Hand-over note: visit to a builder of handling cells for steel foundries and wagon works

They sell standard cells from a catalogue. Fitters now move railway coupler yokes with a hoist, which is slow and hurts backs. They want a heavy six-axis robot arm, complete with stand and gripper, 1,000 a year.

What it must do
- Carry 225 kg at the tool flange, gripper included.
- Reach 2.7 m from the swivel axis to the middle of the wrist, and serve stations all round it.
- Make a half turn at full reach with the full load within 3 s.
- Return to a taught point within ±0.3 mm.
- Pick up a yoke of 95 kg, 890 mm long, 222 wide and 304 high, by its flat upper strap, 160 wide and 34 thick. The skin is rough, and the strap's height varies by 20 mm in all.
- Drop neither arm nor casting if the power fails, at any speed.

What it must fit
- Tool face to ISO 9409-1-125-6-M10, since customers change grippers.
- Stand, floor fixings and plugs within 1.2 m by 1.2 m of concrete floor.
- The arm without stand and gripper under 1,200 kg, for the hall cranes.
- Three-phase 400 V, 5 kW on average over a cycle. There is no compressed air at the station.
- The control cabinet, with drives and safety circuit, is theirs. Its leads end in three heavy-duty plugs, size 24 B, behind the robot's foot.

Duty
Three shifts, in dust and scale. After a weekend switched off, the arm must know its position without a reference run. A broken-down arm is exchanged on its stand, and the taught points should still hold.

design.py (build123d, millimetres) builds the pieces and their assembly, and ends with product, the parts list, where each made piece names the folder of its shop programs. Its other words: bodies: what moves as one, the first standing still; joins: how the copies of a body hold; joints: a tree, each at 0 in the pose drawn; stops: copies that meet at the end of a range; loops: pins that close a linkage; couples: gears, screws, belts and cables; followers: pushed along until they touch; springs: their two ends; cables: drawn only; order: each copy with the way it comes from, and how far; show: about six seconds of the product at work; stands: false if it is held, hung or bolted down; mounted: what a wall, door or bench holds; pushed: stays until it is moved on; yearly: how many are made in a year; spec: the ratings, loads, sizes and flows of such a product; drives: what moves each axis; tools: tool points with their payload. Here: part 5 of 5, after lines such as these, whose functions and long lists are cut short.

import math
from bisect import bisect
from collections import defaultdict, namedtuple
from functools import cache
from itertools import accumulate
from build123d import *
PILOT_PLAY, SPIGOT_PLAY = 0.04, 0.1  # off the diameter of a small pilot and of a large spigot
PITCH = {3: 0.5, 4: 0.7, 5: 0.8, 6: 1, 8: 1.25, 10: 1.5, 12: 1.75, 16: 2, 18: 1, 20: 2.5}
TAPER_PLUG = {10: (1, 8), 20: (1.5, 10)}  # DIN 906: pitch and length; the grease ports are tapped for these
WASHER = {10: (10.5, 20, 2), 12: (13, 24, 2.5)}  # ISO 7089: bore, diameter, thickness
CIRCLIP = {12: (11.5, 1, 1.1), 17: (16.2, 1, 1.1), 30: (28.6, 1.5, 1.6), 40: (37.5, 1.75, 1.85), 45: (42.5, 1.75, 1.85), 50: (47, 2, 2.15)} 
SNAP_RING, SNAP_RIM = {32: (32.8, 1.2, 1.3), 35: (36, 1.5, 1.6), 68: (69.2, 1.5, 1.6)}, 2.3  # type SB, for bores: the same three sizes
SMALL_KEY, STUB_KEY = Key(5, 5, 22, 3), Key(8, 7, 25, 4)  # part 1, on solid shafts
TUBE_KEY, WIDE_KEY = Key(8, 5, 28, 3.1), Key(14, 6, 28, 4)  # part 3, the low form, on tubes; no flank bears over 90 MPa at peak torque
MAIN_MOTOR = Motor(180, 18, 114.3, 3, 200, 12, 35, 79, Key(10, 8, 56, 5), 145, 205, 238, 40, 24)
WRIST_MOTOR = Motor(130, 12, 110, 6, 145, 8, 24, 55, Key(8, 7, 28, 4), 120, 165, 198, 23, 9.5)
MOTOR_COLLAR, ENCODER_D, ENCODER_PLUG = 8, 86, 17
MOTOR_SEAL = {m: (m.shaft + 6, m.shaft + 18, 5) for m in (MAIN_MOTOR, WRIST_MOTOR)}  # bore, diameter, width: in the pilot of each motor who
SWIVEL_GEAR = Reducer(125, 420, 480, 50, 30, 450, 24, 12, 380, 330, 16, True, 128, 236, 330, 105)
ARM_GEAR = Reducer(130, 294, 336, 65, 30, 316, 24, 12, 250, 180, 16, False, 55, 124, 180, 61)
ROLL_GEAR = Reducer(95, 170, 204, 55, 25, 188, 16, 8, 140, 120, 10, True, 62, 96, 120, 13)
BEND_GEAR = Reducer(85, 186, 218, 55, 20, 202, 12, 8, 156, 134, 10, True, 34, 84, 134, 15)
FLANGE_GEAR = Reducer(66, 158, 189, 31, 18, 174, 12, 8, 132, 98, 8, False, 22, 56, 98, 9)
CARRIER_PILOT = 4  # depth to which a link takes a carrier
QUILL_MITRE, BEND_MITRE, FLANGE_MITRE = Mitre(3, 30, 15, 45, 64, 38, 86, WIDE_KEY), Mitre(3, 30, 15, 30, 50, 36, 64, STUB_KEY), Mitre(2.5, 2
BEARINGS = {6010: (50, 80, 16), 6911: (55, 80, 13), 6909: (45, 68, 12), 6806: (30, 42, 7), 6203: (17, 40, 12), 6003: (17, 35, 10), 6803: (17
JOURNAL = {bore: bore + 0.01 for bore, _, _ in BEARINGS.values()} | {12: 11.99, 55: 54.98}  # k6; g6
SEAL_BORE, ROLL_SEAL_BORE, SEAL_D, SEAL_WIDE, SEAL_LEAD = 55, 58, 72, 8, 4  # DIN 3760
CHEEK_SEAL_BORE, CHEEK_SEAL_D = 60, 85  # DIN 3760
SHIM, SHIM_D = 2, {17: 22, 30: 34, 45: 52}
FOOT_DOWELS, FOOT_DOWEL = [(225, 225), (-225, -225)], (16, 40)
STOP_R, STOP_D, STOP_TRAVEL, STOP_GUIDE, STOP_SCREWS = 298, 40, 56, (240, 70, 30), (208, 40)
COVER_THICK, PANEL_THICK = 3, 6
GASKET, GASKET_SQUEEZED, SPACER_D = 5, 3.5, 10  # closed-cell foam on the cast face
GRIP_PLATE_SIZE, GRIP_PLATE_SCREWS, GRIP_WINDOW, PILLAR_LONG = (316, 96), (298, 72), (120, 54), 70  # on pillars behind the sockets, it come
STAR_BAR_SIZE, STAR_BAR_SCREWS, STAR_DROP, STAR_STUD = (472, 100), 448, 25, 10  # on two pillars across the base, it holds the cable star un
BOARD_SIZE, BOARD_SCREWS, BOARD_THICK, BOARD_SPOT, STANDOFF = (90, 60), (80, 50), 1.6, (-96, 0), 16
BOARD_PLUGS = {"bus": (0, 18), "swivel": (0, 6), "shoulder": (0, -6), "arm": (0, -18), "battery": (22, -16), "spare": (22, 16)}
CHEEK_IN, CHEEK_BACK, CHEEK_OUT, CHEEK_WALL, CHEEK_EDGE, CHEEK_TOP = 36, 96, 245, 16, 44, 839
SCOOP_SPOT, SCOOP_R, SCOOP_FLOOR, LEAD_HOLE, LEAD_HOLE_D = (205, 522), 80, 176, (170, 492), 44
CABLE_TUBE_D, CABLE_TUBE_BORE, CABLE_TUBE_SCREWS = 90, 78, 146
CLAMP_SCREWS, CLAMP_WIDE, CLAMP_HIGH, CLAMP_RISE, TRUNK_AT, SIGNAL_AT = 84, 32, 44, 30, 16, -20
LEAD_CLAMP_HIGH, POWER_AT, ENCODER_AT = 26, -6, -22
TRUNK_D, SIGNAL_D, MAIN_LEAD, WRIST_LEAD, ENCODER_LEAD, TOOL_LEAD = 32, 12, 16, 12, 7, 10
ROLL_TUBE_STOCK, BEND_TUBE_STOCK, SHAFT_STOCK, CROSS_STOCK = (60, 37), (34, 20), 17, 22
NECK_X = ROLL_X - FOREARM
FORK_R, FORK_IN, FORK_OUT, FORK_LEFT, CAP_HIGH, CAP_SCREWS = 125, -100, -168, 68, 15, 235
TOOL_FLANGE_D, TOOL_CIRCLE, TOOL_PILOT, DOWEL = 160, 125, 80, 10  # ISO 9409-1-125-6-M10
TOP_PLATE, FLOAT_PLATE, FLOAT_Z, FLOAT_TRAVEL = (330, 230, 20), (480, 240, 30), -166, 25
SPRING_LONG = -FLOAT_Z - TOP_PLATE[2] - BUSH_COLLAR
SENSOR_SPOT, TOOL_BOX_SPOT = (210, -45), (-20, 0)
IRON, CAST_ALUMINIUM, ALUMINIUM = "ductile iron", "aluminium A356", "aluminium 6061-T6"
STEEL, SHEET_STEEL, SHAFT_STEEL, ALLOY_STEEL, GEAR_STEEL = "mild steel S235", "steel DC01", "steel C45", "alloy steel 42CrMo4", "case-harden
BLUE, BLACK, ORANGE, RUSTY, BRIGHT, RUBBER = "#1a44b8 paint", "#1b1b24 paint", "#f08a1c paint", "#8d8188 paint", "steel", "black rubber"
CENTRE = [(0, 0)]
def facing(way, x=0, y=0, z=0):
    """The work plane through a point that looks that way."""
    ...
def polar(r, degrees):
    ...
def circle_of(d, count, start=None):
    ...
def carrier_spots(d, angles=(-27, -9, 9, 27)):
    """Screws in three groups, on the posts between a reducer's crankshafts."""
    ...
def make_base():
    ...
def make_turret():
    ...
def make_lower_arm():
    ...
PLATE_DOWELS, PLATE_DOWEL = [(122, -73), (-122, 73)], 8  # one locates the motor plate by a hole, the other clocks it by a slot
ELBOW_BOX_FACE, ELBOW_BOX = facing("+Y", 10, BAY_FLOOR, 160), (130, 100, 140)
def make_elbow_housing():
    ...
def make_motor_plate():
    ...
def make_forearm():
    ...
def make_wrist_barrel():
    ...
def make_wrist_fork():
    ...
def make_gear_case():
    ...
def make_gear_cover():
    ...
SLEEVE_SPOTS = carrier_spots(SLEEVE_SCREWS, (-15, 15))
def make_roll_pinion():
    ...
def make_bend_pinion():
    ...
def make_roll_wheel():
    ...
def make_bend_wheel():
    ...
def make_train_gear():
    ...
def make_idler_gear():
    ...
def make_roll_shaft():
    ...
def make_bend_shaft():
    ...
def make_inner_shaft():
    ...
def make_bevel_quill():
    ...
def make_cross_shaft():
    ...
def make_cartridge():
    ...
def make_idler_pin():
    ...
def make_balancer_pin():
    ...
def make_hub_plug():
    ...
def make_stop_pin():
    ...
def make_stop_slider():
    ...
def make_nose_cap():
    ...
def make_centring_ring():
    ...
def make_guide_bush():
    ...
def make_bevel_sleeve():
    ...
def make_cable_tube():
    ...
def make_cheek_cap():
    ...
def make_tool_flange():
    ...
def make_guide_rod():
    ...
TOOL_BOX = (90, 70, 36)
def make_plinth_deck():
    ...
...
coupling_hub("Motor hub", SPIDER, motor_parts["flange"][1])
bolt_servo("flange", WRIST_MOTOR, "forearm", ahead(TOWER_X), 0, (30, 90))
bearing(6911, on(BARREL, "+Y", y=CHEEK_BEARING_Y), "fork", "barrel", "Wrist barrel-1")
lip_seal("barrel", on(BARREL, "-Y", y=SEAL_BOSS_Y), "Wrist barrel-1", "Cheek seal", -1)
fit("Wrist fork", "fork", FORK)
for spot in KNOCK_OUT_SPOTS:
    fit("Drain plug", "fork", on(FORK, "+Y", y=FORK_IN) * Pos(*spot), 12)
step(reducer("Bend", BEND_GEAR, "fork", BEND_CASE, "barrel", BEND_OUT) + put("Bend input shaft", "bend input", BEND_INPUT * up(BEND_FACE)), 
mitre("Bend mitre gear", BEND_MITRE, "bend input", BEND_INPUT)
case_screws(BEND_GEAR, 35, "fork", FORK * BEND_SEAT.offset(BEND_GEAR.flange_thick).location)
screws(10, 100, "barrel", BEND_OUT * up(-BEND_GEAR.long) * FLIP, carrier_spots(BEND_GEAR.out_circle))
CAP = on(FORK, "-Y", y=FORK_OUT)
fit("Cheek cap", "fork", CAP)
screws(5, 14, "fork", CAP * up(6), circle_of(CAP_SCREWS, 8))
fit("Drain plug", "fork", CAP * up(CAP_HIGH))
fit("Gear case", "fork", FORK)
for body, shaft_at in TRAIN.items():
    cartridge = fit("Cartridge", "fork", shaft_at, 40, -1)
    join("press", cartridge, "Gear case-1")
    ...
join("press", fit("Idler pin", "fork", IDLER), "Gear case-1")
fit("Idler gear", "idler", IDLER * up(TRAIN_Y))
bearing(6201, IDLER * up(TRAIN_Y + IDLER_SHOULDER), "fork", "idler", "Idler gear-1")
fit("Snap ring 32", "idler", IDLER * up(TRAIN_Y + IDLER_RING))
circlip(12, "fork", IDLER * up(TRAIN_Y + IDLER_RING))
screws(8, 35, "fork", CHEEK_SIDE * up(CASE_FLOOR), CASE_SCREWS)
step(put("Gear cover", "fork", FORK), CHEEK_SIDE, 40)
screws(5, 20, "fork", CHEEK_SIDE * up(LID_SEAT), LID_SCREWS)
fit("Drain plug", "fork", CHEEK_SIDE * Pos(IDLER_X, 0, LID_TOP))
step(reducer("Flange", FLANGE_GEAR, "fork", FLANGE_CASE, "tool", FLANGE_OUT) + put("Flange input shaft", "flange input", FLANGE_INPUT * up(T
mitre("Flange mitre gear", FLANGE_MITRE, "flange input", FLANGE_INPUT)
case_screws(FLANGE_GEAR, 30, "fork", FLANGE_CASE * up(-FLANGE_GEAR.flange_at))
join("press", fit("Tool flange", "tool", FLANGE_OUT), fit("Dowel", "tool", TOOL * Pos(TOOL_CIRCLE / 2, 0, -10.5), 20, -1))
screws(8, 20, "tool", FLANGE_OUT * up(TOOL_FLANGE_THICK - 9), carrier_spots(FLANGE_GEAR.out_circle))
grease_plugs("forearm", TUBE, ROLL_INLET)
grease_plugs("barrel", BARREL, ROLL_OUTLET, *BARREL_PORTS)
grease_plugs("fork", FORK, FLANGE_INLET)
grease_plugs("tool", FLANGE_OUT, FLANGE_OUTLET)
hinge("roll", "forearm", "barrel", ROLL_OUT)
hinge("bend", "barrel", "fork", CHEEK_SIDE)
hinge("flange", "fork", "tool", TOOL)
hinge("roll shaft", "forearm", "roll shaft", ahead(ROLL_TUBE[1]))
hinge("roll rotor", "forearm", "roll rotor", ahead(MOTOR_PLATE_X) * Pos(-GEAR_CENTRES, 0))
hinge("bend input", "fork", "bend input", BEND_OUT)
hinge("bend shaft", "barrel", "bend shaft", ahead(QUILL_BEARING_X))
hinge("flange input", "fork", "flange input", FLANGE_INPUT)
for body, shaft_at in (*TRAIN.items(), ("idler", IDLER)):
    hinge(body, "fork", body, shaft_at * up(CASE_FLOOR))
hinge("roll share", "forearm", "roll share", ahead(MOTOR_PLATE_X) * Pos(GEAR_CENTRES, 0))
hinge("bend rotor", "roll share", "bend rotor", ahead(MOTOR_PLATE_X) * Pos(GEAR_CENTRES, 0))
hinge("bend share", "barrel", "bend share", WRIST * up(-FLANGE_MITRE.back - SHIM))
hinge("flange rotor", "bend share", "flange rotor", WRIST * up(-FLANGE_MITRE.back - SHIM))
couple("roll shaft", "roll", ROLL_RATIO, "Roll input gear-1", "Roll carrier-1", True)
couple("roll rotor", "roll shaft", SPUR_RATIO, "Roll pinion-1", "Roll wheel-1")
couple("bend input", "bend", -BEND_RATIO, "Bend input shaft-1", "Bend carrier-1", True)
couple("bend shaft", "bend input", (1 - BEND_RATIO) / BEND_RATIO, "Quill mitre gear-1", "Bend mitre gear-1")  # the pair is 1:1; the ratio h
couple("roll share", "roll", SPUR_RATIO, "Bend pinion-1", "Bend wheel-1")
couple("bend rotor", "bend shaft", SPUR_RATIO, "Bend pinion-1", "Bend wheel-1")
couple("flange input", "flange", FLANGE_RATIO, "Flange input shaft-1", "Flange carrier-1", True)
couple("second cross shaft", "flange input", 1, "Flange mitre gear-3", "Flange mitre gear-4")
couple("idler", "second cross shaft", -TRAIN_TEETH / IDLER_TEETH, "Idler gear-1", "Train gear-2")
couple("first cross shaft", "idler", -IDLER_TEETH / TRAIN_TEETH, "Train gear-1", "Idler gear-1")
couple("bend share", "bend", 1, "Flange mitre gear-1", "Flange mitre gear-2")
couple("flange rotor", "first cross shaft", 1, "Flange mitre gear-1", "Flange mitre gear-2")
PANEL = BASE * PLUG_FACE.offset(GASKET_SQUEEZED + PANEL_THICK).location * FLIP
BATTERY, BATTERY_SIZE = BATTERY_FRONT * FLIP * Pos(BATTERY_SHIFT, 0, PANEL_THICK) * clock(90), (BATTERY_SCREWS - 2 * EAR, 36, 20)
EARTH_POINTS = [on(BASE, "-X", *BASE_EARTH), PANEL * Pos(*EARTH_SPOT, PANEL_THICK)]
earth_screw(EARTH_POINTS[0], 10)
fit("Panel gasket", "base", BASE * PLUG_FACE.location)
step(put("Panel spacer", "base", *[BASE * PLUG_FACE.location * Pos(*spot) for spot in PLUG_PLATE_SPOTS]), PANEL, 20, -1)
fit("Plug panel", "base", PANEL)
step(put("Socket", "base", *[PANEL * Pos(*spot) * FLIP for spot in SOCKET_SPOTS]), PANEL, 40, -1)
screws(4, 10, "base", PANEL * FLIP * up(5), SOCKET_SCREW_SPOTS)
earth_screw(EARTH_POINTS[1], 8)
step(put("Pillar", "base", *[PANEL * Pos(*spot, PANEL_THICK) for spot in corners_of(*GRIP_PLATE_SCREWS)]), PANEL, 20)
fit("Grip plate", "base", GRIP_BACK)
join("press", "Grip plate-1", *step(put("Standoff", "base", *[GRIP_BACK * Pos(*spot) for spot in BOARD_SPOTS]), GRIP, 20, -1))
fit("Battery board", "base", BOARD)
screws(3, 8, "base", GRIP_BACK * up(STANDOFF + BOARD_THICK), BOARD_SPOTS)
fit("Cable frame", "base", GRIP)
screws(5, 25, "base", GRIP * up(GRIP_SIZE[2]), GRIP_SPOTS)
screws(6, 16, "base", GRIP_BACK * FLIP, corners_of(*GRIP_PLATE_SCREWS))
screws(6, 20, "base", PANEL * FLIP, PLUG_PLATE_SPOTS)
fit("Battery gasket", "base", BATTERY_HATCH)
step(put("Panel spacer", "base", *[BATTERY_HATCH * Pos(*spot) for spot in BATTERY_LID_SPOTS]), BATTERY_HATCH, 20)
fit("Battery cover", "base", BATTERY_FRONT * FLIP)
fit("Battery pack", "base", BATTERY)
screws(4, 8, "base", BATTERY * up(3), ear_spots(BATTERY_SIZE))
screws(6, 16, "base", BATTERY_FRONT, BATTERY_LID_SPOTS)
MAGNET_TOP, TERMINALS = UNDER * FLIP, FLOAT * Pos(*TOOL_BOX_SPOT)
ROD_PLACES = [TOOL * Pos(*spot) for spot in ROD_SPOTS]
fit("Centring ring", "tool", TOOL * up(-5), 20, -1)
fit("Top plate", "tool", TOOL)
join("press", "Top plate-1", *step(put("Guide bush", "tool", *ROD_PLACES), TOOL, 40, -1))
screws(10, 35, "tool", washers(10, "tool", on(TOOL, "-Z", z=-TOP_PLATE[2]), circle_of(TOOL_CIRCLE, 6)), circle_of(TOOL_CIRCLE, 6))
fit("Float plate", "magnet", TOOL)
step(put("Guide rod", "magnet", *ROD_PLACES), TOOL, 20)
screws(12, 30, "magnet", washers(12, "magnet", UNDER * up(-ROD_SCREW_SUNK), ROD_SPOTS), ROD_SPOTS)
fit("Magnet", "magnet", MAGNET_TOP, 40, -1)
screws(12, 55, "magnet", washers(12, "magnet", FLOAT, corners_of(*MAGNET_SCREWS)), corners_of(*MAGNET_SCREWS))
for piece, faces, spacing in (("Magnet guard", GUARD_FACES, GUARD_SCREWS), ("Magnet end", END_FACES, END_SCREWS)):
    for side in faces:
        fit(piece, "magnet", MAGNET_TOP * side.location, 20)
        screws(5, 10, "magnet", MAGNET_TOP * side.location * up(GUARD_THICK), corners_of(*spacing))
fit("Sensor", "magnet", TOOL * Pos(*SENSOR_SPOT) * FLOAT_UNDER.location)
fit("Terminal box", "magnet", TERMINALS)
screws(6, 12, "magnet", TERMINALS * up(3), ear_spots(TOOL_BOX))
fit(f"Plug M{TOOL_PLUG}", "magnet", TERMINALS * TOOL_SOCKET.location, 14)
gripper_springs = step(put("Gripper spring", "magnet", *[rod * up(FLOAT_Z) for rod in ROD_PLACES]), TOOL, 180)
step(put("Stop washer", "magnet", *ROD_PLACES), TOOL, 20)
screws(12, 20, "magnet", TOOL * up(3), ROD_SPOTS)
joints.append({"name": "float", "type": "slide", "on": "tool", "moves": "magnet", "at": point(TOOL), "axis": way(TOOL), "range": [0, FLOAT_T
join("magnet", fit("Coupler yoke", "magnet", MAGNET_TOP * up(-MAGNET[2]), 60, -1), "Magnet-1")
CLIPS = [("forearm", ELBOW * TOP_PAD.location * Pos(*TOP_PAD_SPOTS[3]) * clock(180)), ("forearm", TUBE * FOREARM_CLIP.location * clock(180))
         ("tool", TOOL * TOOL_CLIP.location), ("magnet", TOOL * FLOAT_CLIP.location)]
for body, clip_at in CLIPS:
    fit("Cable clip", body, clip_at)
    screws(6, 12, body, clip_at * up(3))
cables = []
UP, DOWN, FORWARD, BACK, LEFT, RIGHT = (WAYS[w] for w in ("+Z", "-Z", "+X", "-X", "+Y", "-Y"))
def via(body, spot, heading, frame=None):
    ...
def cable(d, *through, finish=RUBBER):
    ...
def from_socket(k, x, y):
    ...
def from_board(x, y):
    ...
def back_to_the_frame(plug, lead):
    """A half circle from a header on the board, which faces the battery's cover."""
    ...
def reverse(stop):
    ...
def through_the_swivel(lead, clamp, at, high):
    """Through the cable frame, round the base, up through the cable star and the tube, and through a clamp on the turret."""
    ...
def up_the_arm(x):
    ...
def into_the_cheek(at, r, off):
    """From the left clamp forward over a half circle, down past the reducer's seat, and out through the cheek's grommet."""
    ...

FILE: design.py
def from_junction(lead):
    return via("forearm", (-ELBOW_BOX[0] / 2 - NECK_LONG, *JUNCTION_LEADS[lead][1:]), BACK, JUNCTION)


def from_terminals(lead):
    return via("magnet", (TOOL_BOX[0] / 2 + NECK_LONG, *TERMINAL_LEADS[lead][1:]), FORWARD, TERMINALS)


cable(TRUNK_D, from_socket(0, 0, 0), *through_the_swivel("trunk", TRUNK_CLAMP, TRUNK_AT, CLAMP_HIGH), via("turret", (285, -350, 675), (1, -0.2, 0.4)),
      via("lower arm", (100, -335, 210), (0.2, 0.3, 1)), *up_the_arm(TRUNK_AT), via("lower arm", (24, -226, 1040), UP), via("forearm", (-105, -215, 120), (-1, 0.3, 0.7)),
      via("forearm", (-228, -70, 170), (-0.1, 1, 0.1)), via("forearm", (-190, 50, 180), (1, 1, 0)), reverse(from_junction("trunk")))
cable(SIGNAL_D, *back_to_the_frame("arm", "signal"), *through_the_swivel("signal", TRUNK_CLAMP, SIGNAL_AT, CLAMP_HIGH), via("turret", (290, -325, 690), (1, -0.2, 0.6)),
      via("lower arm", (90, -305, 215), (0.25, 0.5, 1)), *up_the_arm(SIGNAL_AT), via("lower arm", (-10, -226, 1040), UP), via("forearm", (-122, -215, 92), (-1, 0.3, 0.7)),
      via("forearm", (-232, -60, 138), (-0.3, 1, 0.1)), via("forearm", (-205, 66, 136), (0.7, 1, 0)), reverse(from_junction("signal")))
cable(MAIN_LEAD, from_socket(1, 0, -2), *through_the_swivel("swivel power", RIGHT_CLAMP, POWER_AT, LEAD_CLAMP_HIGH), via("turret", (155, -285, 580), (-0.3, -0.9, 0.2)),
      via("turret", (45, -310, 600), (-0.7, 0.6, -0.1)), plugs["swivel", "power"])
cable(ENCODER_LEAD, *back_to_the_frame("swivel", "swivel encoder"), *through_the_swivel("swivel encoder", RIGHT_CLAMP, ENCODER_AT, LEAD_CLAMP_HIGH), via("turret", (175, -280, 585), (-0.1, -0.8, 0.4)),
      via("turret", (115, -325, 625), (-1, 0.2, 0.6)), via("turret", (40, -265, 655), (-0.8, 0.7, 0.2)), plugs["swivel", "encoder"])
cable(MAIN_LEAD, from_socket(1, 0, 18), *through_the_swivel("shoulder power", LEFT_CLAMP, -POWER_AT, LEAD_CLAMP_HIGH), *into_the_cheek(-POWER_AT, 54, 4), plugs["shoulder", "power"])
cable(ENCODER_LEAD, *back_to_the_frame("shoulder", "shoulder encoder"), *through_the_swivel("shoulder encoder", LEFT_CLAMP, -ENCODER_AT, LEAD_CLAMP_HIGH), *into_the_cheek(-ENCODER_AT, 35, -7), plugs["shoulder", "encoder"])
cable(MAIN_LEAD, from_junction("elbow power"), via("forearm", (-175, 125, 88), (-1, 0.3, -0.7)), via("forearm", (-225, 225, 56), (0.2, 1, 0.1)), via("forearm", (-145, 282, 116), (1, -0.2, 0.5)), plugs["elbow", "power"])
cable(ENCODER_LEAD, from_junction("elbow encoder"), via("forearm", (-112, 232, 100), (0, 1, -0.3)), plugs["elbow", "encoder"])
cable(WRIST_LEAD, from_junction("bend power"), via("forearm", (-130, 215, 210), (0.1, 0.3, 1)), plugs["bend", "power"])
cable(ENCODER_LEAD, from_junction("bend encoder"), via("forearm", (-125, 202, 250), (0, 0.2, 1)), plugs["bend", "encoder"])
cable(WRIST_LEAD, from_junction("flange power"), via("forearm", (-180, 160, 280), UP), via("forearm", (-145, 105, 390), (1, -1, 0.4)), plugs["flange", "power"])
cable(ENCODER_LEAD, from_junction("flange encoder"), via("forearm", (-200, 85, 290), (0, -0.8, 1)), plugs["flange", "encoder"])
cable(WRIST_LEAD, from_junction("roll power"), via("forearm", (-165, 70, 222), (0, -1, 0.1)), via("forearm", (-135, -160, 215), (0.7, -1, 0)), plugs["roll", "power"])
cable(ENCODER_LEAD, from_junction("roll encoder"), via("forearm", (-150, 60, 250), (0, -1, 0.3)), via("forearm", (-140, -140, 292), (0.2, -1, 0.1)), plugs["roll", "encoder"])


def coil(body, at, r, start, turns, rise):
    """Quarter turns about a frame's Z, from the angle start."""
    count = round(4 * turns)
    return [via(body, (*polar(r, start + 90 * k), rise * k / count), (*polar(2 * math.pi * r * turns, start + 90 * k + 90), rise), at) for k in range(count + 1)]


# The tool cable is gripped by five clips, the last just before its plug. It has a PUR sheath, and its two coils are heat-set, so that they spring back.
# The coil at the neck is 1830 long, of which a further turn of the roll needs 1750. That on the cheek cap is 1000 long, of which the flange takes 820 at most.
clip_eyes = [via(body, CLIP_EYE, heading, clip_at) for (body, clip_at), heading in zip(CLIPS, (BACK, BACK, BACK, FORWARD, BACK))]
cable(TOOL_LEAD, from_junction("tool"), via("forearm", (-176, 35, 116), (-0.3, -1, 0)), via("forearm", (-178, -110, 200), (0, -1, 0.1)), via("forearm", (-20, -262, 225), (1, -0.2, 0.1)),
      via("forearm", (110, -240, 305), (0.5, 0.2, 1)), via("forearm", (190, -150, 420), (0.8, 1, 0.8)), clip_eyes[0], via("forearm", (600, -48, 415), (1, 0.05, -0.05)), clip_eyes[1],
      *coil("barrel", WRIST * up(NECK_X + 20), 106, 135, 2.75, 33), via("barrel", (-170, -30, 120), (1, -0.8, 0.2)), clip_eyes[2], via("fork", (-120, -185, -60), (0.7, -0.3, -1)),
      *coil("fork", CAP * Pos(0, -40, CAP_HIGH + 6), 80, 270, 2, 21), via("fork", (130, -150, -150), (1, 1, -0.4)), via("tool", (-165, 135, 10), (1, 0.2, -0.7)), clip_eyes[3],
      via("tool", (50, 210, -50), (0.3, 1, -0.2)), via("magnet", (10, 340, -95), (-1, 0, -0.7)), via("magnet", (-25, 220, -148), (0.2, -1, -0.1)), clip_eyes[4],
      via("magnet", (-7, *CLIP_EYE[1:]), BACK, CLIPS[4][1]), via("magnet", (-38, CLIP_EYE[1], 39), (-0.1, 0, 1), CLIPS[4][1]), via("magnet", plug_mouth(TOOL_PLUG), BACK, TERMINALS * TOOL_SOCKET.location))
cable(5, from_terminals("sensor"), via("magnet", (175, -38, -118), (1, -0.2, 0)), via("magnet", (*SENSOR_SPOT, FLOAT_Z + 14), DOWN))
cable(10, via("magnet", (0, 0, 0), DOWN, TERMINALS), via("magnet", (0, 0, -FLOAT_PLATE[2]), DOWN, TERMINALS))
cable(7, from_socket(2, -6, 20), via("base", (94, 50, 47), (-1, 0.7, 0), PANEL), via("base", (-50, 58, 32), BACK, PANEL), via("base", (-88, 28, 38), (-0.7, -1, 0.8), PANEL), reverse(from_board(*BOARD_PLUGS["bus"])))
for pole, colour in ((-1.25, "red plastic"), (1.25, "black plastic")):  # a loop of 170
    x, y = BOARD_PLUGS["battery"]
    cable(1.6, via("base", (-20, 10 + pole, BATTERY_SIZE[2]), UP, BATTERY), via("base", (-8, 10 + pole, 30), FORWARD, BATTERY), via("base", (56, 10 + pole, 42), UP, BATTERY),
          via("base", (-4, 10 + pole, 52), BACK, BATTERY), reverse(from_board(x + pole, y)), finish=colour)
cable(5, from_socket(1, 12, -38), via("base", (100, -62, 44), FORWARD, PANEL), via("base", (176, -10, 36), LEFT, PANEL), via("base", (178, 60, 58), UP, PANEL), via("base", (178, -30, 76), RIGHT, PANEL),
      via("base", (158, -66, 70), BACK, PANEL), via("base", (-7, 0, 2), DOWN, EARTH_POINTS[0]), finish="green plastic")
cable(5, from_socket(0, -12, -38), via("base", (6, -53, 46), (1, -0.8, 0), PANEL), via("base", (-7, 0, 2), DOWN, EARTH_POINTS[1]), finish="green plastic")

# ================================================================ Parts list
MADE = {
    "Anchor plate": (STEEL, RUSTY),
    "Side wall": (STEEL, BLACK),
    "Cross wall": (STEEL, BLACK),
    "Plinth deck": (STEEL, BLACK),
    "Base": (IRON, BLUE),
    "Turret": (IRON, BLUE),
    "Lower arm": (IRON, BLUE),
    "Elbow housing": (IRON, BLUE),
    "Motor plate": (CAST_ALUMINIUM, BLUE),
    "Forearm": (CAST_ALUMINIUM, BLUE),
    "Wrist barrel": (IRON, BLUE),
    "Wrist fork": (IRON, BLUE),
    "Gear case": (IRON, BLUE),
    "Gear cover": (CAST_ALUMINIUM, BLUE),
    "Cheek cap": (ALUMINIUM, BLUE),
    "Nose cap": (ALUMINIUM, BLUE),
    "Cable tube": (CAST_ALUMINIUM, "aluminium"),
    "Balancer pin": (ALLOY_STEEL, BRIGHT),
    "Roll shaft": (SHAFT_STEEL, BRIGHT),
    "Bend shaft": (SHAFT_STEEL, BRIGHT),
    "Inner shaft": (ALLOY_STEEL, BRIGHT),
    "Cross shaft": (ALLOY_STEEL, BRIGHT),
    "Bevel sleeve": (SHAFT_STEEL, BRIGHT),
    "Cartridge": (SHAFT_STEEL, BRIGHT),
    "Idler pin": (ALLOY_STEEL, BRIGHT),
    "Roll pinion": (GEAR_STEEL, BRIGHT),
    "Bend pinion": (GEAR_STEEL, BRIGHT),
    "Roll wheel": (GEAR_STEEL, BRIGHT),
    "Bend wheel": (GEAR_STEEL, BRIGHT),
    "Train gear": (GEAR_STEEL, BRIGHT),
    "Idler gear": (GEAR_STEEL, BRIGHT),
    "Tool flange": (ALLOY_STEEL, BRIGHT),
    "Hub cover": (SHEET_STEEL, BLUE),
    "Hatch": (STEEL, BLUE),
    "Plug panel": (SHEET_STEEL, BLUE),
    "Panel gasket": ("foam", RUBBER),
    "Zone dog": (STEEL, "blackened steel"),
    "Battery board": ("FR4", "green plastic"),
    "Centring ring": (SHAFT_STEEL, BRIGHT),
    "Top plate": (ALUMINIUM, "aluminium"),
    "Float plate": (ALUMINIUM, "aluminium"),
    "Guide rod": (SHAFT_STEEL, BRIGHT),
    "Guide bush": ("phosphor bronze", "bronze"),
    "Gripper spring": ("spring steel", "blackened steel"),
    "Magnet guard": ("aluminium 5052-H32", ORANGE),
    "Magnet end": ("aluminium 5052-H32", "aluminium"),
    "Bevel quill": (SHAFT_STEEL, BRIGHT),
    "Stop pin": (ALLOY_STEEL, "blackened steel"),
    "Stop slider": (ALLOY_STEEL, "blackened steel"),
    "Stop guide": (SHAFT_STEEL, "blackened steel"),
    "Grip plate": (SHEET_STEEL, "zinc steel"),
    "Hub plug": (ALUMINIUM, "aluminium"),
    "Battery cover": (SHEET_STEEL, BLUE),
    "Battery gasket": ("foam", RUBBER),
    "Star bar": (SHEET_STEEL, "zinc steel"),
    "Trunk stand": (STEEL, BLUE),
    "Lead stand": (STEEL, BLUE),
    "Long hatch": (STEEL, BLUE),
}
pieces = {name: {"folder": name.lower().replace(" ", "_"), "material": material, "finish": finish} for name, (material, finish) in MADE.items()}


def threads(at, spots, d, deep, male=False, pitch=None):
    return [{"male": male, "d": d, "pitch": pitch or PITCH[d], "from": point(at.location, x, y), "to": point(at.location, x, y, -deep)} for x, y in spots]


def buy(piece, name, kg, finish=BRIGHT, material="steel", **more):
    pieces[piece] = {"bought": name, "grams": round(1000 * kg, 1), "finish": finish, "material": material, **more}


PLUG_PITCH = {40: 1.5, 23: 1, 17: 1}
for size, m, name in (("Main", MAIN_MOTOR, "AC servo motor 400 V 4.5 kW, 29 N m (72 peak), 1500 rpm (4000 peak), 180 flange, with shaft seal on the swivel, 24 V 44 N m brake (30 N m on the swivel) and absolute encoder"), ("Wrist", WRIST_MOTOR, "AC servo motor 400 V 1.8 kW, 12 N m (29 peak), 1500 rpm (4000 peak), 130 flange, with shaft seal, 24 V 20 N m brake and absolute encoder")):
    buy(f"{size} stator", name, 0.52 * m.kg, BLACK)
    buy(f"{size} rotor", name, 0.25 * m.kg, threads=threads(Plane.XY.offset(m.shaft_long), CENTRE, m.screw, 2.5 * m.screw))
    buy(f"{size} motor bearing", name, 0.01 * m.kg)
    buy(f"{size} brake", name, 0.19 * m.kg, BLACK, threads=threads(power_socket(m), CENTRE, m.plug, -12, True, PLUG_PITCH[m.plug]))
    buy(f"{size} encoder", name, 0.02 * m.kg, BLACK, "aluminium", threads=threads(encoder_socket(m), CENTRE, ENCODER_PLUG, -12, True, PLUG_PITCH[ENCODER_PLUG]))
    buy(f"{size} motor seal", name, 0.005, RUBBER, "rubber NBR")
for d, pitch in PLUG_PITCH.items():
    buy(f"Plug M{d}", f"angled keyed round plug M{d}, on the harness", d ** 2 / 6000, "black plastic", "zinc", threads=threads(Plane.XY, CENTRE, d, -14, False, pitch))

REDUCERS = {"Swivel": (SWIVEL_GEAR, "hollow cycloidal reducer 4900 N m, 37:1, with centre gear and pinion", {"Centre gear": 14, "Swivel pinion": 1.2}),
            "Arm": (ARM_GEAR, "cycloidal reducer 5500 N m, 231:1, with input gear", {"Arm input gear": 1.9}),
            "Roll": (ROLL_GEAR, "hollow cycloidal reducer 1400 N m, 81:1", {"Roll input gear": 0.8}),
            "Bend": (BEND_GEAR, "cycloidal reducer 1400 N m, 81:1, with input shaft", {"Bend input shaft": 0.9}),
            "Flange": (FLANGE_GEAR, "cycloidal reducer size 80N, 784 N m, 101:1, with input shaft", {"Flange input shaft": 0.2})}
for size, (g, name, inputs) in REDUCERS.items():
    tappings = [] if g.through else threads(Plane.XY, carrier_spots(g.out_circle), g.out_screw, 1.8 * g.out_screw)
    tappings += {"Swivel": threads(facing("-Z", z=-g.long), circle_of(CABLE_TUBE_SCREWS, 4), 6, 12), "Roll": threads(Plane.XY.offset(-CARRIER_PILOT), SLEEVE_SPOTS, 6, 14)}.get(size, [])
    buy(f"{size} case", name, 0.3 * g.kg, BLUE, threads=threads(SWIVEL_DRAIN, CENTRE, 10, 12, pitch=TAPER_PLUG[10][0]) if g is SWIVEL_GEAR else [])
    buy(f"{size} carrier", name, 0.4 * g.kg, BLUE if size == "Roll" else BRIGHT, threads=tappings)
    buy(f"{size} main bearing", name, 0.02 * g.kg)
    buy(f"{size} cycloid disc", name, 0.1 * g.kg)
    buy(f"{size} crankshaft", name, 0.02 * g.kg)
    buy(f"{size} O-ring", name, g.body / 36000, RUBBER, "rubber NBR")
    for piece, kg in inputs.items():
        buy(piece, name, kg)

buy("Quill mitre gear", "hardened mitre gear, module 3, 30 teeth, bore 45 with keyway 14 to DIN 6885-3", 0.85)
buy("Bend mitre gear", "hardened mitre gear, module 3, 30 teeth, bore 30 with keyway 8 to DIN 6885-1", 0.6)
buy("Flange mitre gear", "hardened mitre gear, module 2.5, 20 teeth, bore 17 with keyway 5 to DIN 6885-1", 0.16)
for piece, bore in (("Motor hub", WRIST_MOTOR.shaft), ("Shaft hub", SHAFT_STOCK)):
    buy(piece, f"slit clamp hub of a backlash-free jaw coupling, size 24, bore {bore} with keyway", 0.14, "aluminium", "aluminium", threads=threads(HUB_SCREW.offset(-7), CENTRE, 6, 14))
buy("Coupling spider", "preloaded spider of a backlash-free jaw coupling, size 24, 98 Shore A, 60 N m", 0.02, "red plastic", "TPU")
GAS_SPRING = f"nitrogen tension gas spring 23 to 29 kN, stroke {BALANCER_STROKE}, 1.7 l at 155 bar, with charging valve and greased spherical roller bearings in the eyes"
buy("Balancer cylinder", GAS_SPRING, 11.5, BLUE)
buy("Balancer rod", GAS_SPRING, 3.3, "chrome")
for piece, bore, d, rubber in (("Lip seal", SEAL_BORE, SEAL_D, "FKM"), ("Roll seal", ROLL_SEAL_BORE, SEAL_D, "NBR"), ("Cheek seal", CHEEK_SEAL_BORE, CHEEK_SEAL_D, "NBR")):
    buy(piece, f"shaft seal DIN 3760 A {bore}x{d}x{SEAL_WIDE}", 0.02, RUBBER, f"rubber {rubber}")
buy("Grease nipple", "grease nipple DIN 71412 A M10x1", 0.008, "zinc steel", threads=threads(Plane.XY, CENTRE, 10, 6, True, TAPER_PLUG[10][0]))
for piece, d, kg in (("Drain plug", 10, 0.004), ("Port plug M20", 20, 0.02)):
    pitch, long = TAPER_PLUG[d]
    buy(piece, f"taper screw plug DIN 906 M{d}x{pitch}, with sealant on its thread", kg, "blackened steel", threads=threads(Plane.XY, CENTRE, d, long, True, pitch))
buy("Bumper", "rubber stop buffer 40 x 20 with M10 stud", 0.06, RUBBER, "rubber NR", threads=threads(Plane.XY, CENTRE, 10, 14, True))
buy("Socket", "heavy-duty bulkhead socket, size 24 B, keyed, with gasket and six clip-in modules of 2 x 70 A, 4 x 40 A or 12 x 10 A", 0.4, "grey paint", "aluminium")
buy("Junction box", "harness junction box IP65 with eleven glands and keyed plug-in terminals, 76 A for the motors", 1.4, "#b4b4bc paint", "aluminium")
buy("Terminal box", "terminal box IP65, 8 terminals, with an M23 socket and a gland", 0.25, BLACK, "aluminium", threads=threads(TOOL_SOCKET, CENTRE, TOOL_PLUG, -12, True, PLUG_PITCH[TOOL_PLUG]))
buy("Battery pack", "encoder back-up battery 3.6 V, primary cells, with fuse and plug", 0.06, "black plastic", "ABS")
buy("Harness clamp", "twin hose clamp block 32 and 12", 0.1, "black plastic", "PA6")
buy("Lead clamp", f"twin hose clamp block {MAIN_LEAD} and {ENCODER_LEAD}, stackable", 0.07, "black plastic", "PA6")
for piece, long, stud, kg in (("Pillar", PILLAR_LONG, PANEL_THICK, 0.045), ("Star pillar", STAR_DROP, STAR_STUD, 0.016)):
    buy(piece, f"hexagon spacer M6 x {long}, male and female", kg, "zinc steel", threads=threads(Plane.XY, CENTRE, 6, stud, True) + threads(Plane.XY.offset(long), CENTRE, 6, 14))
buy("Clamp spacer", f"spacer sleeve 6.4 x 16 x {CLAMP_RISE}", 0.04, BLUE)
buy("Cable frame", "split cable entry frame with six strain-relief grommets, 7 to 32", 0.25, "black plastic", "PA6")
buy("Cable star", "split clamp frame with a six-way cable star, bored to order: it grips 32 and guides five leads, 7 to 16", 0.25, "black plastic", "PA6")
buy("Tube grommet", f"push-in grommet for a bore of {CABLE_TUBE_BORE}", 0.02, RUBBER, "rubber NBR")
buy("Lead grommet", f"split push-in grommet sleeve for a hole of {LEAD_HOLE_D}", 0.015, RUBBER, "rubber NBR")
buy("Earth lug", "ring terminal M6 with toothed washer", 0.002, "zinc steel", "copper")
buy("Panel spacer", f"spacer ring 6.4 x {SPACER_D} x {GASKET_SQUEEZED}", 0.0013)
buy("Anchor bolt", "concrete anchor M20 x 200 with flange head", 0.12, RUSTY)  # the mass above the floor
buy("Cable clip", f"gripping cable clip {TOOL_LEAD} for M6", 0.005, "black plastic", "PA6")
buy("Sensor", "ultrasonic proximity sensor M18x1, 24 V, with nut", 0.1, "chrome", "brass", threads=threads(Plane.XY, CENTRE, 18, FLOAT_PLATE[2] + 14, True))
buy("Magnet", "electro-permanent lifting magnet, 10 kN tear-off, with 33 pole pins, 200 V pulse", 32, "#2a1a1c paint", threads=[t for tapping in MAGNET_THREADS for t in threads(*tapping)])
buy("Coupler yoke", "railway coupler yoke, the steel casting that the robot carries", 95, "#5b5157 paint", "cast steel", prop=True)
buy("Diamond pin", "hardened diamond locating pin {} x {}, shank p6, head {:g}".format(*FOOT_DOWEL, FOOT_DOWEL[0] - PILOT_PLAY), 0.05)
buy("Stop washer", "washer ISO 7093 M12", 0.022)
buy("End washer", "shaft end washer 9 x 34 x 3", 0.02)
for d, (bore, outside, thick) in WASHER.items():
    buy(f"Washer M{d}", f"hardened washer ISO 7089 M{d}, 300 HV", (outside ** 2 - bore ** 2) * thick * 6.2e-6, "blackened steel")
pieces["Root washer"] = pieces["Washer M12"] | {"finish": BLUE}
for bore, d in SHIM_D.items():
    buy(f"Shim {bore}", f"shim pack {bore}x{d}x{SHIM}, in leaves of 0.1 to 0.5", (d * d - bore * bore) * SHIM * 6e-6)
for d, (_, thick, _) in SNAP_RING.items():
    buy(f"Snap ring {d}", f"snap ring (circlip) for bores SB {d}x{thick}", d * 8e-5, "blackened steel", "spring steel", flexible=True)
for key in (SMALL_KEY, STUB_KEY, TUBE_KEY, WIDE_KEY):
    buy(f"Key {key.wide}x{key.long}", f"parallel key DIN 6885 A {key.wide}x{key.high}x{key.long}", key.wide * key.high * key.long * 7.4e-6)
for d, (_, thick, _) in CIRCLIP.items():
    buy(f"Circlip {d}", f"circlip DIN 471 {d}x{thick}", max(d ** 2 * 4e-6, 0.001), "blackened steel", "spring steel", flexible=True)
for number, (bore, d, wide) in BEARINGS.items():
    for ring in ("inner", "outer"):
        buy(f"Bearing {number} {ring}", f"sealed ball bearing {number}-2RS C3, {bore}x{d}x{wide}", (d * d - bore * bore) * wide * 2.1e-6)
pieces |= {piece: {"bought": name} for piece, name in (("Washer M20", "ISO7089 M20"), ("Dowel", f"ISO2338 {DOWEL}x20"), ("Plate dowel", f"ISO2338 {PLATE_DOWEL}x20"),
                                                         ("Foot dowel", "ISO2338 {}x{}".format(*FOOT_DOWEL)), ("Standoff", f"STANDOFF M3x{STANDOFF}"), ("Tube O-ring", "ORING 85x3"))}
PAINTED_OVER = ("M12x50", "M8x40", "M8x30", "M5x20", "M5x14")  # heads that get the arm's top coat

pieces |= {piece: {"bought": piece.replace("Screw", "ISO4762"), "finish": BLUE if piece.endswith(PAINTED_OVER) else "blackened steel"} for piece in places if piece.startswith("Screw")}


def copies(piece, shape):
    return [place * shape for place in places[piece]]


if __name__ == "__main__":
    assembly = Compound(children=[
        *copies("Anchor plate", make_anchor_plate()),  # Anchor plate
        *copies("Side wall", make_side_wall()),  # Side wall
        *copies("Cross wall", make_cross_wall()),  # Cross wall
        *copies("Plinth deck", make_plinth_deck()),  # Plinth deck
        *copies("Base", make_base()),  # Base
        *copies("Turret", make_turret()),  # Turret
        *copies("Lower arm", make_lower_arm()),  # Lower arm
        *copies("Elbow housing", make_elbow_housing()),  # Elbow housing
        *copies("Motor plate", make_motor_plate()),  # Motor plate
        *copies("Forearm", make_forearm()),  # Forearm
        *copies("Wrist barrel", make_wrist_barrel()),  # Wrist barrel
        *copies("Wrist fork", make_wrist_fork()),  # Wrist fork
        *copies("Gear case", make_gear_case()),  # Gear case
        *copies("Gear cover", make_gear_cover()),  # Gear cover
        *copies("Cheek cap", make_cheek_cap()),  # Cheek cap
        *copies("Nose cap", make_nose_cap()),  # Nose cap
        *copies("Cable tube", make_cable_tube()),  # Cable tube
        *copies("Balancer pin", make_balancer_pin()),  # Balancer pin
        *copies("Roll shaft", make_roll_shaft()),  # Roll shaft
        *copies("Bend shaft", make_bend_shaft()),  # Bend shaft
        *copies("Inner shaft", make_inner_shaft()),  # Inner shaft
        *copies("Cross shaft", make_cross_shaft()),  # Cross shaft
        *copies("Bevel sleeve", make_bevel_sleeve()),  # Bevel sleeve
        *copies("Cartridge", make_cartridge()),  # Cartridge
        *copies("Idler pin", make_idler_pin()),  # Idler pin
        *copies("Roll pinion", make_roll_pinion()),  # Roll pinion
        *copies("Bend pinion", make_bend_pinion()),  # Bend pinion
        *copies("Roll wheel", make_roll_wheel()),  # Roll wheel
        *copies("Bend wheel", make_bend_wheel()),  # Bend wheel
        *copies("Train gear", make_train_gear()),  # Train gear
        *copies("Idler gear", make_idler_gear()),  # Idler gear
        *copies("Tool flange", make_tool_flange()),  # Tool flange
        *copies("Hub cover", make_hub_cover()),  # Hub cover
        *copies("Hatch", make_hatch()),  # Hatch
        *copies("Plug panel", make_plug_panel()),  # Plug panel
        *copies("Panel gasket", make_panel_gasket()),  # Panel gasket
        *copies("Zone dog", make_zone_dog()),  # Zone dog
        *copies("Battery board", make_battery_board()),  # Battery board
        *copies("Centring ring", make_centring_ring()),  # Centring ring
        *copies("Top plate", make_top_plate()),  # Top plate
        *copies("Float plate", make_float_plate()),  # Float plate
        *copies("Guide rod", make_guide_rod()),  # Guide rod
        *copies("Guide bush", make_guide_bush()),  # Guide bush
        *copies("Gripper spring", make_gripper_spring()),  # Gripper spring
        *copies("Magnet guard", make_magnet_guard()),  # Magnet guard
        *copies("Magnet end", make_magnet_end()),  # Magnet end
        *copies("Bevel quill", make_bevel_quill()),  # Bevel quill
        *copies("Stop pin", make_stop_pin()),  # Stop pin
        *copies("Stop slider", make_stop_slider()),  # Stop slider
        *copies("Stop guide", make_stop_guide()),  # Stop guide
        *copies("Grip plate", make_grip_plate()),  # Grip plate
        *copies("Hub plug", make_hub_plug()),  # Hub plug
        *copies("Battery cover", make_battery_cover()),  # Battery cover
        *copies("Battery gasket", make_battery_gasket()),  # Battery gasket
        *copies("Star bar", make_star_bar()),  # Star bar
        *copies("Trunk stand", make_trunk_stand()),  # Trunk stand
        *copies("Lead stand", make_lead_stand()),  # Lead stand
        *copies("Long hatch", make_long_hatch()),  # Long hatch
        *copies("Main stator", make_stator(MAIN_MOTOR)),  # Main stator
        *copies("Main rotor", make_rotor(MAIN_MOTOR)),  # Main rotor
        *copies("Main motor bearing", make_motor_bearing(MAIN_MOTOR)),  # Main motor bearing
        *copies("Main motor seal", make_lip_seal(*MOTOR_SEAL[MAIN_MOTOR])),  # Main motor seal
        *copies("Main brake", make_brake(MAIN_MOTOR)),  # Main brake
        *copies("Main encoder", make_encoder(MAIN_MOTOR)),  # Main encoder
        *copies("Wrist stator", make_stator(WRIST_MOTOR)),  # Wrist stator
        *copies("Wrist rotor", make_rotor(WRIST_MOTOR)),  # Wrist rotor
        *copies("Wrist motor bearing", make_motor_bearing(WRIST_MOTOR)),  # Wrist motor bearing
        *copies("Wrist motor seal", make_lip_seal(*MOTOR_SEAL[WRIST_MOTOR])),  # Wrist motor seal
        *copies("Wrist brake", make_brake(WRIST_MOTOR)),  # Wrist brake
        *copies("Wrist encoder", make_encoder(WRIST_MOTOR)),  # Wrist encoder
        *copies("Swivel case", make_reducer_case(SWIVEL_GEAR)),  # Swivel case
        *copies("Swivel carrier", make_carrier(SWIVEL_GEAR)),  # Swivel carrier
        *copies("Swivel main bearing", make_main_bearing(SWIVEL_GEAR)),  # Swivel main bearing
        *copies("Swivel cycloid disc", make_cycloid_disc(SWIVEL_GEAR)),  # Swivel cycloid disc
        *copies("Swivel crankshaft", make_crankshaft(SWIVEL_GEAR)),  # Swivel crankshaft
        *copies("Swivel O-ring", make_o_ring(SWIVEL_GEAR.body - 5, 3)),  # Swivel O-ring
        *copies("Arm case", make_reducer_case(ARM_GEAR)),  # Arm case
        *copies("Arm carrier", make_carrier(ARM_GEAR)),  # Arm carrier
        *copies("Arm main bearing", make_main_bearing(ARM_GEAR)),  # Arm main bearing
        *copies("Arm cycloid disc", make_cycloid_disc(ARM_GEAR)),  # Arm cycloid disc
        *copies("Arm crankshaft", make_crankshaft(ARM_GEAR)),  # Arm crankshaft
        *copies("Arm O-ring", make_o_ring(ARM_GEAR.body - 5, 3)),  # Arm O-ring
        *copies("Roll case", make_reducer_case(ROLL_GEAR)),  # Roll case
        *copies("Roll carrier", make_carrier(ROLL_GEAR)),  # Roll carrier
        *copies("Roll main bearing", make_main_bearing(ROLL_GEAR)),  # Roll main bearing
        *copies("Roll cycloid disc", make_cycloid_disc(ROLL_GEAR)),  # Roll cycloid disc
        *copies("Roll crankshaft", make_crankshaft(ROLL_GEAR)),  # Roll crankshaft
        *copies("Roll O-ring", make_o_ring(ROLL_GEAR.body - 5, 3)),  # Roll O-ring
        *copies("Bend case", make_reducer_case(BEND_GEAR)),  # Bend case
        *copies("Bend carrier", make_carrier(BEND_GEAR)),  # Bend carrier
        *copies("Bend main bearing", make_main_bearing(BEND_GEAR)),  # Bend main bearing
        *copies("Bend cycloid disc", make_cycloid_disc(BEND_GEAR)),  # Bend cycloid disc
        *copies("Bend crankshaft", make_crankshaft(BEND_GEAR)),  # Bend crankshaft
        *copies("Bend O-ring", make_o_ring(BEND_GEAR.body - 5, 3)),  # Bend O-ring
        *copies("Flange case", make_reducer_case(FLANGE_GEAR)),  # Flange case
        *copies("Flange carrier", make_carrier(FLANGE_GEAR)),  # Flange carrier
        *copies("Flange main bearing", make_main_bearing(FLANGE_GEAR)),  # Flange main bearing
        *copies("Flange cycloid disc", make_cycloid_disc(FLANGE_GEAR)),  # Flange cycloid disc
        *copies("Flange crankshaft", make_crankshaft(FLANGE_GEAR)),  # Flange crankshaft
        *copies("Flange O-ring", make_o_ring(FLANGE_GEAR.body - 5, 3)),  # Flange O-ring
        *copies("Centre gear", make_centre_gear()),  # Centre gear
        *copies("Swivel pinion", make_swivel_pinion()),  # Swivel pinion
        *copies("Arm input gear", make_arm_input_gear()),  # Arm input gear
        *copies("Roll input gear", make_roll_input_gear()),  # Roll input gear
        *copies("Bend input shaft", make_bend_input_shaft()),  # Bend input shaft
        *copies("Flange input shaft", make_flange_input_shaft()),  # Flange input shaft
        *copies("Motor hub", make_coupling_hub(WRIST_MOTOR.shaft, WRIST_MOTOR.key)),  # Motor hub
        *copies("Shaft hub", make_coupling_hub(JOURNAL[17], SMALL_KEY)),  # Shaft hub
        *copies("Coupling spider", make_coupling_spider()),  # Coupling spider
        *copies("Balancer cylinder", make_balancer_cylinder()),  # Balancer cylinder
        *copies("Balancer rod", make_balancer_rod()),  # Balancer rod
        *copies("Lip seal", make_lip_seal()),  # Lip seal
        *copies("Roll seal", make_lip_seal(ROLL_SEAL_BORE)),  # Roll seal
        *copies("Cheek seal", make_lip_seal(CHEEK_SEAL_BORE, CHEEK_SEAL_D)),  # Cheek seal
        *copies("Grease nipple", make_grease_nipple()),  # Grease nipple
        *copies("Bumper", make_bumper()),  # Bumper
        *copies("Socket", make_socket()),  # Socket
        *copies("Harness clamp", make_clamp_block(CLAMP_HIGH, (TRUNK_D, TRUNK_AT), (SIGNAL_D, SIGNAL_AT))),  # Harness clamp
        *copies("Lead clamp", make_clamp_block(LEAD_CLAMP_HIGH, (MAIN_LEAD, POWER_AT), (ENCODER_LEAD, ENCODER_AT))),  # Lead clamp
        *copies("Pillar", make_pillar()),  # Pillar
        *copies("Clamp spacer", make_ring(6.4, 16, CLAMP_RISE)),  # Clamp spacer
        *copies("Cable frame", make_cable_frame()),  # Cable frame
        *copies("Star pillar", make_pillar(STAR_DROP, STAR_STUD)),  # Star pillar
        *copies("Cable star", make_cable_star()),  # Cable star
        *copies("Cable clip", make_cable_clip()),  # Cable clip
        *copies("Sensor", make_sensor()),  # Sensor
        *copies("Magnet", make_magnet()),  # Magnet
        *copies("Dowel", make_dowel()),  # Dowel
        *copies("Coupler yoke", make_yoke()),  # Coupler yoke
        *copies("Quill mitre gear", make_mitre_gear(QUILL_MITRE)),  # Quill mitre gear
        *copies("Bend mitre gear", make_mitre_gear(BEND_MITRE)),  # Bend mitre gear
        *copies("Flange mitre gear", make_mitre_gear(FLANGE_MITRE)),  # Flange mitre gear
        *copies("Junction box", make_lead_box(ELBOW_BOX, JUNCTION_LEADS, -1)),  # Junction box
        *copies("Terminal box", make_terminal_box()),  # Terminal box
        *copies("Battery pack", make_eared_box(BATTERY_SIZE, 4)),  # Battery pack
        *copies("Tube O-ring", make_o_ring(85, 3)),  # Tube O-ring
        *copies("Drain plug", make_screw_plug(10)),  # Drain plug
        *copies("Port plug M20", make_screw_plug(20)),  # Port plug M20
        *copies("Standoff", make_ring(3, 4.2, STANDOFF)),  # Standoff
        *copies("Washer M10", make_ring(*WASHER[10])),  # Washer M10
        *copies("Washer M12", make_ring(*WASHER[12])),  # Washer M12
        *copies("Root washer", make_ring(*WASHER[12])),  # Root washer

        *copies("Washer M20", make_ring(21, 37, 3)),  # Washer M20
        *copies("Stop washer", make_ring(13, 37, 3)),  # Stop washer
        *copies("End washer", make_ring(9, 34, 3)),  # End washer
        *copies("Shim 17", make_ring(17.2, SHIM_D[17], SHIM)),  # Shim 17
        *copies("Shim 30", make_ring(30.2, SHIM_D[30], SHIM)),  # Shim 30
        *copies("Shim 45", make_ring(45.2, SHIM_D[45], SHIM)),  # Shim 45
        *copies("Key 5x22", make_key(SMALL_KEY)),  # Key 5x22
        *copies("Key 8x28", make_key(TUBE_KEY)),  # Key 8x28
        *copies("Key 8x25", make_key(STUB_KEY)),  # Key 8x25
        *copies("Key 14x28", make_key(WIDE_KEY)),  # Key 14x28
        *copies("Plate dowel", make_dowel(PLATE_DOWEL)),  # Plate dowel
        *copies("Foot dowel", make_dowel(*FOOT_DOWEL)),  # Foot dowel
        *copies("Diamond pin", make_diamond_pin(*FOOT_DOWEL)),  # Diamond pin
        *copies("Tube grommet", make_tube_grommet()),  # Tube grommet
        *copies("Lead grommet", make_ring(LEAD_HOLE_D - 10, LEAD_HOLE_D + 2, CHEEK_WALL)),  # Lead grommet
        *copies("Earth lug", make_ring(6.4, 14, 2)),  # Earth lug
        *copies("Panel spacer", make_ring(6.4, SPACER_D, GASKET_SQUEEZED)),  # Panel spacer
        *copies("Anchor bolt", make_anchor_bolt()),  # Anchor bolt
        *copies("Plug M40", make_plug(40)),  # Plug M40
        *copies("Plug M23", make_plug(23)),  # Plug M23
        *copies("Plug M17", make_plug(17)),  # Plug M17
        *copies("Circlip 12", make_circlip(12)),  # Circlip 12
        *copies("Circlip 17", make_circlip(17)),  # Circlip 17
        *copies("Circlip 30", make_circlip(30)),  # Circlip 30
        *copies("Circlip 40", make_circlip(40)),  # Circlip 40
        *copies("Circlip 45", make_circlip(45)),  # Circlip 45
        *copies("Circlip 50", make_circlip(50)),  # Circlip 50
        *copies("Snap ring 32", make_snap_ring(32)),  # Snap ring 32
        *copies("Snap ring 35", make_snap_ring(35)),  # Snap ring 35
        *copies("Snap ring 68", make_snap_ring(68)),  # Snap ring 68
        *copies("Bearing 6010 inner", make_bearing_ring(6010, False)),  # Bearing 6010 inner
        *copies("Bearing 6010 outer", make_bearing_ring(6010, True)),  # Bearing 6010 outer
        *copies("Bearing 6911 inner", make_bearing_ring(6911, False)),  # Bearing 6911 inner
        *copies("Bearing 6911 outer", make_bearing_ring(6911, True)),  # Bearing 6911 outer
        *copies("Bearing 6909 inner", make_bearing_ring(6909, False)),  # Bearing 6909 inner
        *copies("Bearing 6909 outer", make_bearing_ring(6909, True)),  # Bearing 6909 outer
        *copies("Bearing 6806 inner", make_bearing_ring(6806, False)),  # Bearing 6806 inner
        *copies("Bearing 6806 outer", make_bearing_ring(6806, True)),  # Bearing 6806 outer
        *copies("Bearing 6201 inner", make_bearing_ring(6201, False)),  # Bearing 6201 inner
        *copies("Bearing 6201 outer", make_bearing_ring(6201, True)),  # Bearing 6201 outer
        *copies("Bearing 6203 inner", make_bearing_ring(6203, False)),  # Bearing 6203 inner
        *copies("Bearing 6203 outer", make_bearing_ring(6203, True)),  # Bearing 6203 outer
        *copies("Bearing 6003 inner", make_bearing_ring(6003, False)),  # Bearing 6003 inner
        *copies("Bearing 6003 outer", make_bearing_ring(6003, True)),  # Bearing 6003 outer
        *copies("Bearing 6803 inner", make_bearing_ring(6803, False)),  # Bearing 6803 inner
        *copies("Bearing 6803 outer", make_bearing_ring(6803, True)),  # Bearing 6803 outer
        *copies("Screw M3x8", make_screw(3, 8)),  # Screw M3x8
        *copies("Screw M4x8", make_screw(4, 8)),  # Screw M4x8
        *copies("Screw M4x10", make_screw(4, 10)),  # Screw M4x10
        *copies("Screw M5x10", make_screw(5, 10)),  # Screw M5x10
        *copies("Screw M5x14", make_screw(5, 14)),  # Screw M5x14
        *copies("Screw M5x20", make_screw(5, 20)),  # Screw M5x20
        *copies("Screw M5x25", make_screw(5, 25)),  # Screw M5x25
        *copies("Screw M6x8", make_screw(6, 8)),  # Screw M6x8
        *copies("Screw M6x10", make_screw(6, 10)),  # Screw M6x10
        *copies("Screw M6x12", make_screw(6, 12)),  # Screw M6x12
        *copies("Screw M6x16", make_screw(6, 16)),  # Screw M6x16
        *copies("Screw M6x20", make_screw(6, 20)),  # Screw M6x20
        *copies("Screw M6x25", make_screw(6, 25)),  # Screw M6x25
        *copies("Screw M6x35", make_screw(6, 35)),  # Screw M6x35
        *copies("Screw M6x80", make_screw(6, 80)),  # Screw M6x80
        *copies("Screw M8x20", make_screw(8, 20)),  # Screw M8x20
        *copies("Screw M8x25", make_screw(8, 25)),  # Screw M8x25
        *copies("Screw M8x30", make_screw(8, 30)),  # Screw M8x30
        *copies("Screw M8x35", make_screw(8, 35)),  # Screw M8x35
        *copies("Screw M8x40", make_screw(8, 40)),  # Screw M8x40
        *copies("Screw M10x35", make_screw(10, 35)),  # Screw M10x35
        *copies("Screw M10x100", make_screw(10, 100)),  # Screw M10x100
        *copies("Screw M10x110", make_screw(10, 110)),  # Screw M10x110
        *copies("Screw M12x20", make_screw(12, 20)),  # Screw M12x20
        *copies("Screw M12x30", make_screw(12, 30)),  # Screw M12x30
        *copies("Screw M12x35", make_screw(12, 35)),  # Screw M12x35
        *copies("Screw M12x45", make_screw(12, 45)),  # Screw M12x45
        *copies("Screw M12x50", make_screw(12, 50)),  # Screw M12x50
        *copies("Screw M12x55", make_screw(12, 55)),  # Screw M12x55
        *copies("Screw M16x55", make_screw(16, 55)),  # Screw M16x55
        *copies("Screw M16x150", make_screw(16, 150)),  # Screw M16x150
        *copies("Screw M20x65", make_screw(20, 65)),  # Screw M20x65
    ])

# Rated torque, peak torque (N m) and top speed (degrees a second) at each joint, through the reducer at 85 % efficiency. A motor gives its
# rated torque without pause up to 1500 rpm, and above that for the seconds of a move; at top speed its back-EMF is 330 V at most.
# With 225 kg on the flange at full stretch the elbow carries 4900 N m; the shoulder carries 11800, of which the balancer takes 6800.
# The shoulder reducer's bearings bear a tilt of 11000 N m. Balancer and weights put 300 on them; with the swivel's torque at full stretch it is 4100 rated and 9900 peak.
# The swivel gains speed by 240 degrees a second each second at most, which keeps the tilt under 10800 in the other poses.
# Toward the ends of its range it slows by 70 at most, so that its 30 N m brake can stop it before the end stop if the power fails.
RATINGS = {"swivel": (4400, 11000, 100), "shoulder": (5500, 13750, 90), "elbow": (5500, 13750, 97), "roll": (1372, 3300, 120), "bend": (1372, 3300, 120), "flange": (735, 1900, 190)}
COUPLED = {"bend": {"with": "roll"}, "flange": {"with": "bend"}}  # the flange motor turns with the roll as well
ARM_KG, PLINTH_KG, GRIPPER_KG = 1050, 220, 52  # plinth and gripper are estimates

product = {
    "name": "Six-axis heavy-payload robot with magnet gripper",
    "yearly": 1000,  # an estimate
    "pieces": pieces,
    "bodies": dict(bodies),
    "joins": joins,
    "joints": joints,
    "couples": couples,
    "loops": [{"between": ["balancer rod", "lower arm"], "at": point(BALANCER, BALANCER_LINE.length), "axis": way(BALANCER)}],
    "stops": [{"joint": "float", "at": 0, "between": ["Stop washer-1", "Guide bush-1"]}, {"joint": "float", "at": FLOAT_TRAVEL, "between": ["Guide rod-1", "Guide bush-1"]},
              *[{"joint": "swivel stop", "at": side * STOP_TRAVEL, "between": ["Stop slider-1", "Stop guide-1"]} for side in (-1, 1)]],
    "followers": [{"joint": "swivel stop", "between": ["Stop slider-1", "Stop pin-1"], "pushed": True}],
    "springs": [{"copy": spring, "from": ["magnet", point(rod, z=FLOAT_Z)], "to": ["tool", point(rod, z=FLOAT_Z + SPRING_LONG)]} for spring, rod in zip(gripper_springs, ROD_PLACES)],
    "drives": [{"joint": axis, "by": motor_parts[axis], "rated": rated, "peak": peak, "speed": speed, "brake": True, **COUPLED.get(axis, {})} for axis, (rated, peak, speed) in RATINGS.items()],
    "tools": [{"on": "Tool flange-1", "at": point(TOOL), "payload_kg": 225}],
    "cables": cables,
    "order": order,
    "show": [
        {"move": {"shoulder": -22, "elbow": 6, "bend": 16}, "seconds": 0.6},
        {"move": {"swivel": -70, "flange": 70}, "seconds": 1.1},
        {"move": {"shoulder": 28, "elbow": -14, "bend": -14}, "seconds": 0.9},
        {"move": {"shoulder": -12, "elbow": -16, "bend": 28}, "seconds": 0.7},
        {"move": {"swivel": 115, "flange": -90}, "seconds": 2.9},
        {"move": {"roll": 40}, "seconds": 0.6},
        {"move": {"swivel": 0, "shoulder": 0, "elbow": 0, "roll": 0, "bend": 0, "flange": 0}, "seconds": 1.8}],
    "stands": False,
    "mounted": anchors + anchor_bolts,
    "spec": {"grams": 1000 * (ARM_KG + PLINTH_KG + GRIPPER_KG), "volts": 400, "watts": 5000, "mates": [["Tool flange-1", f"PCD {TOOL_CIRCLE}"]]},
}
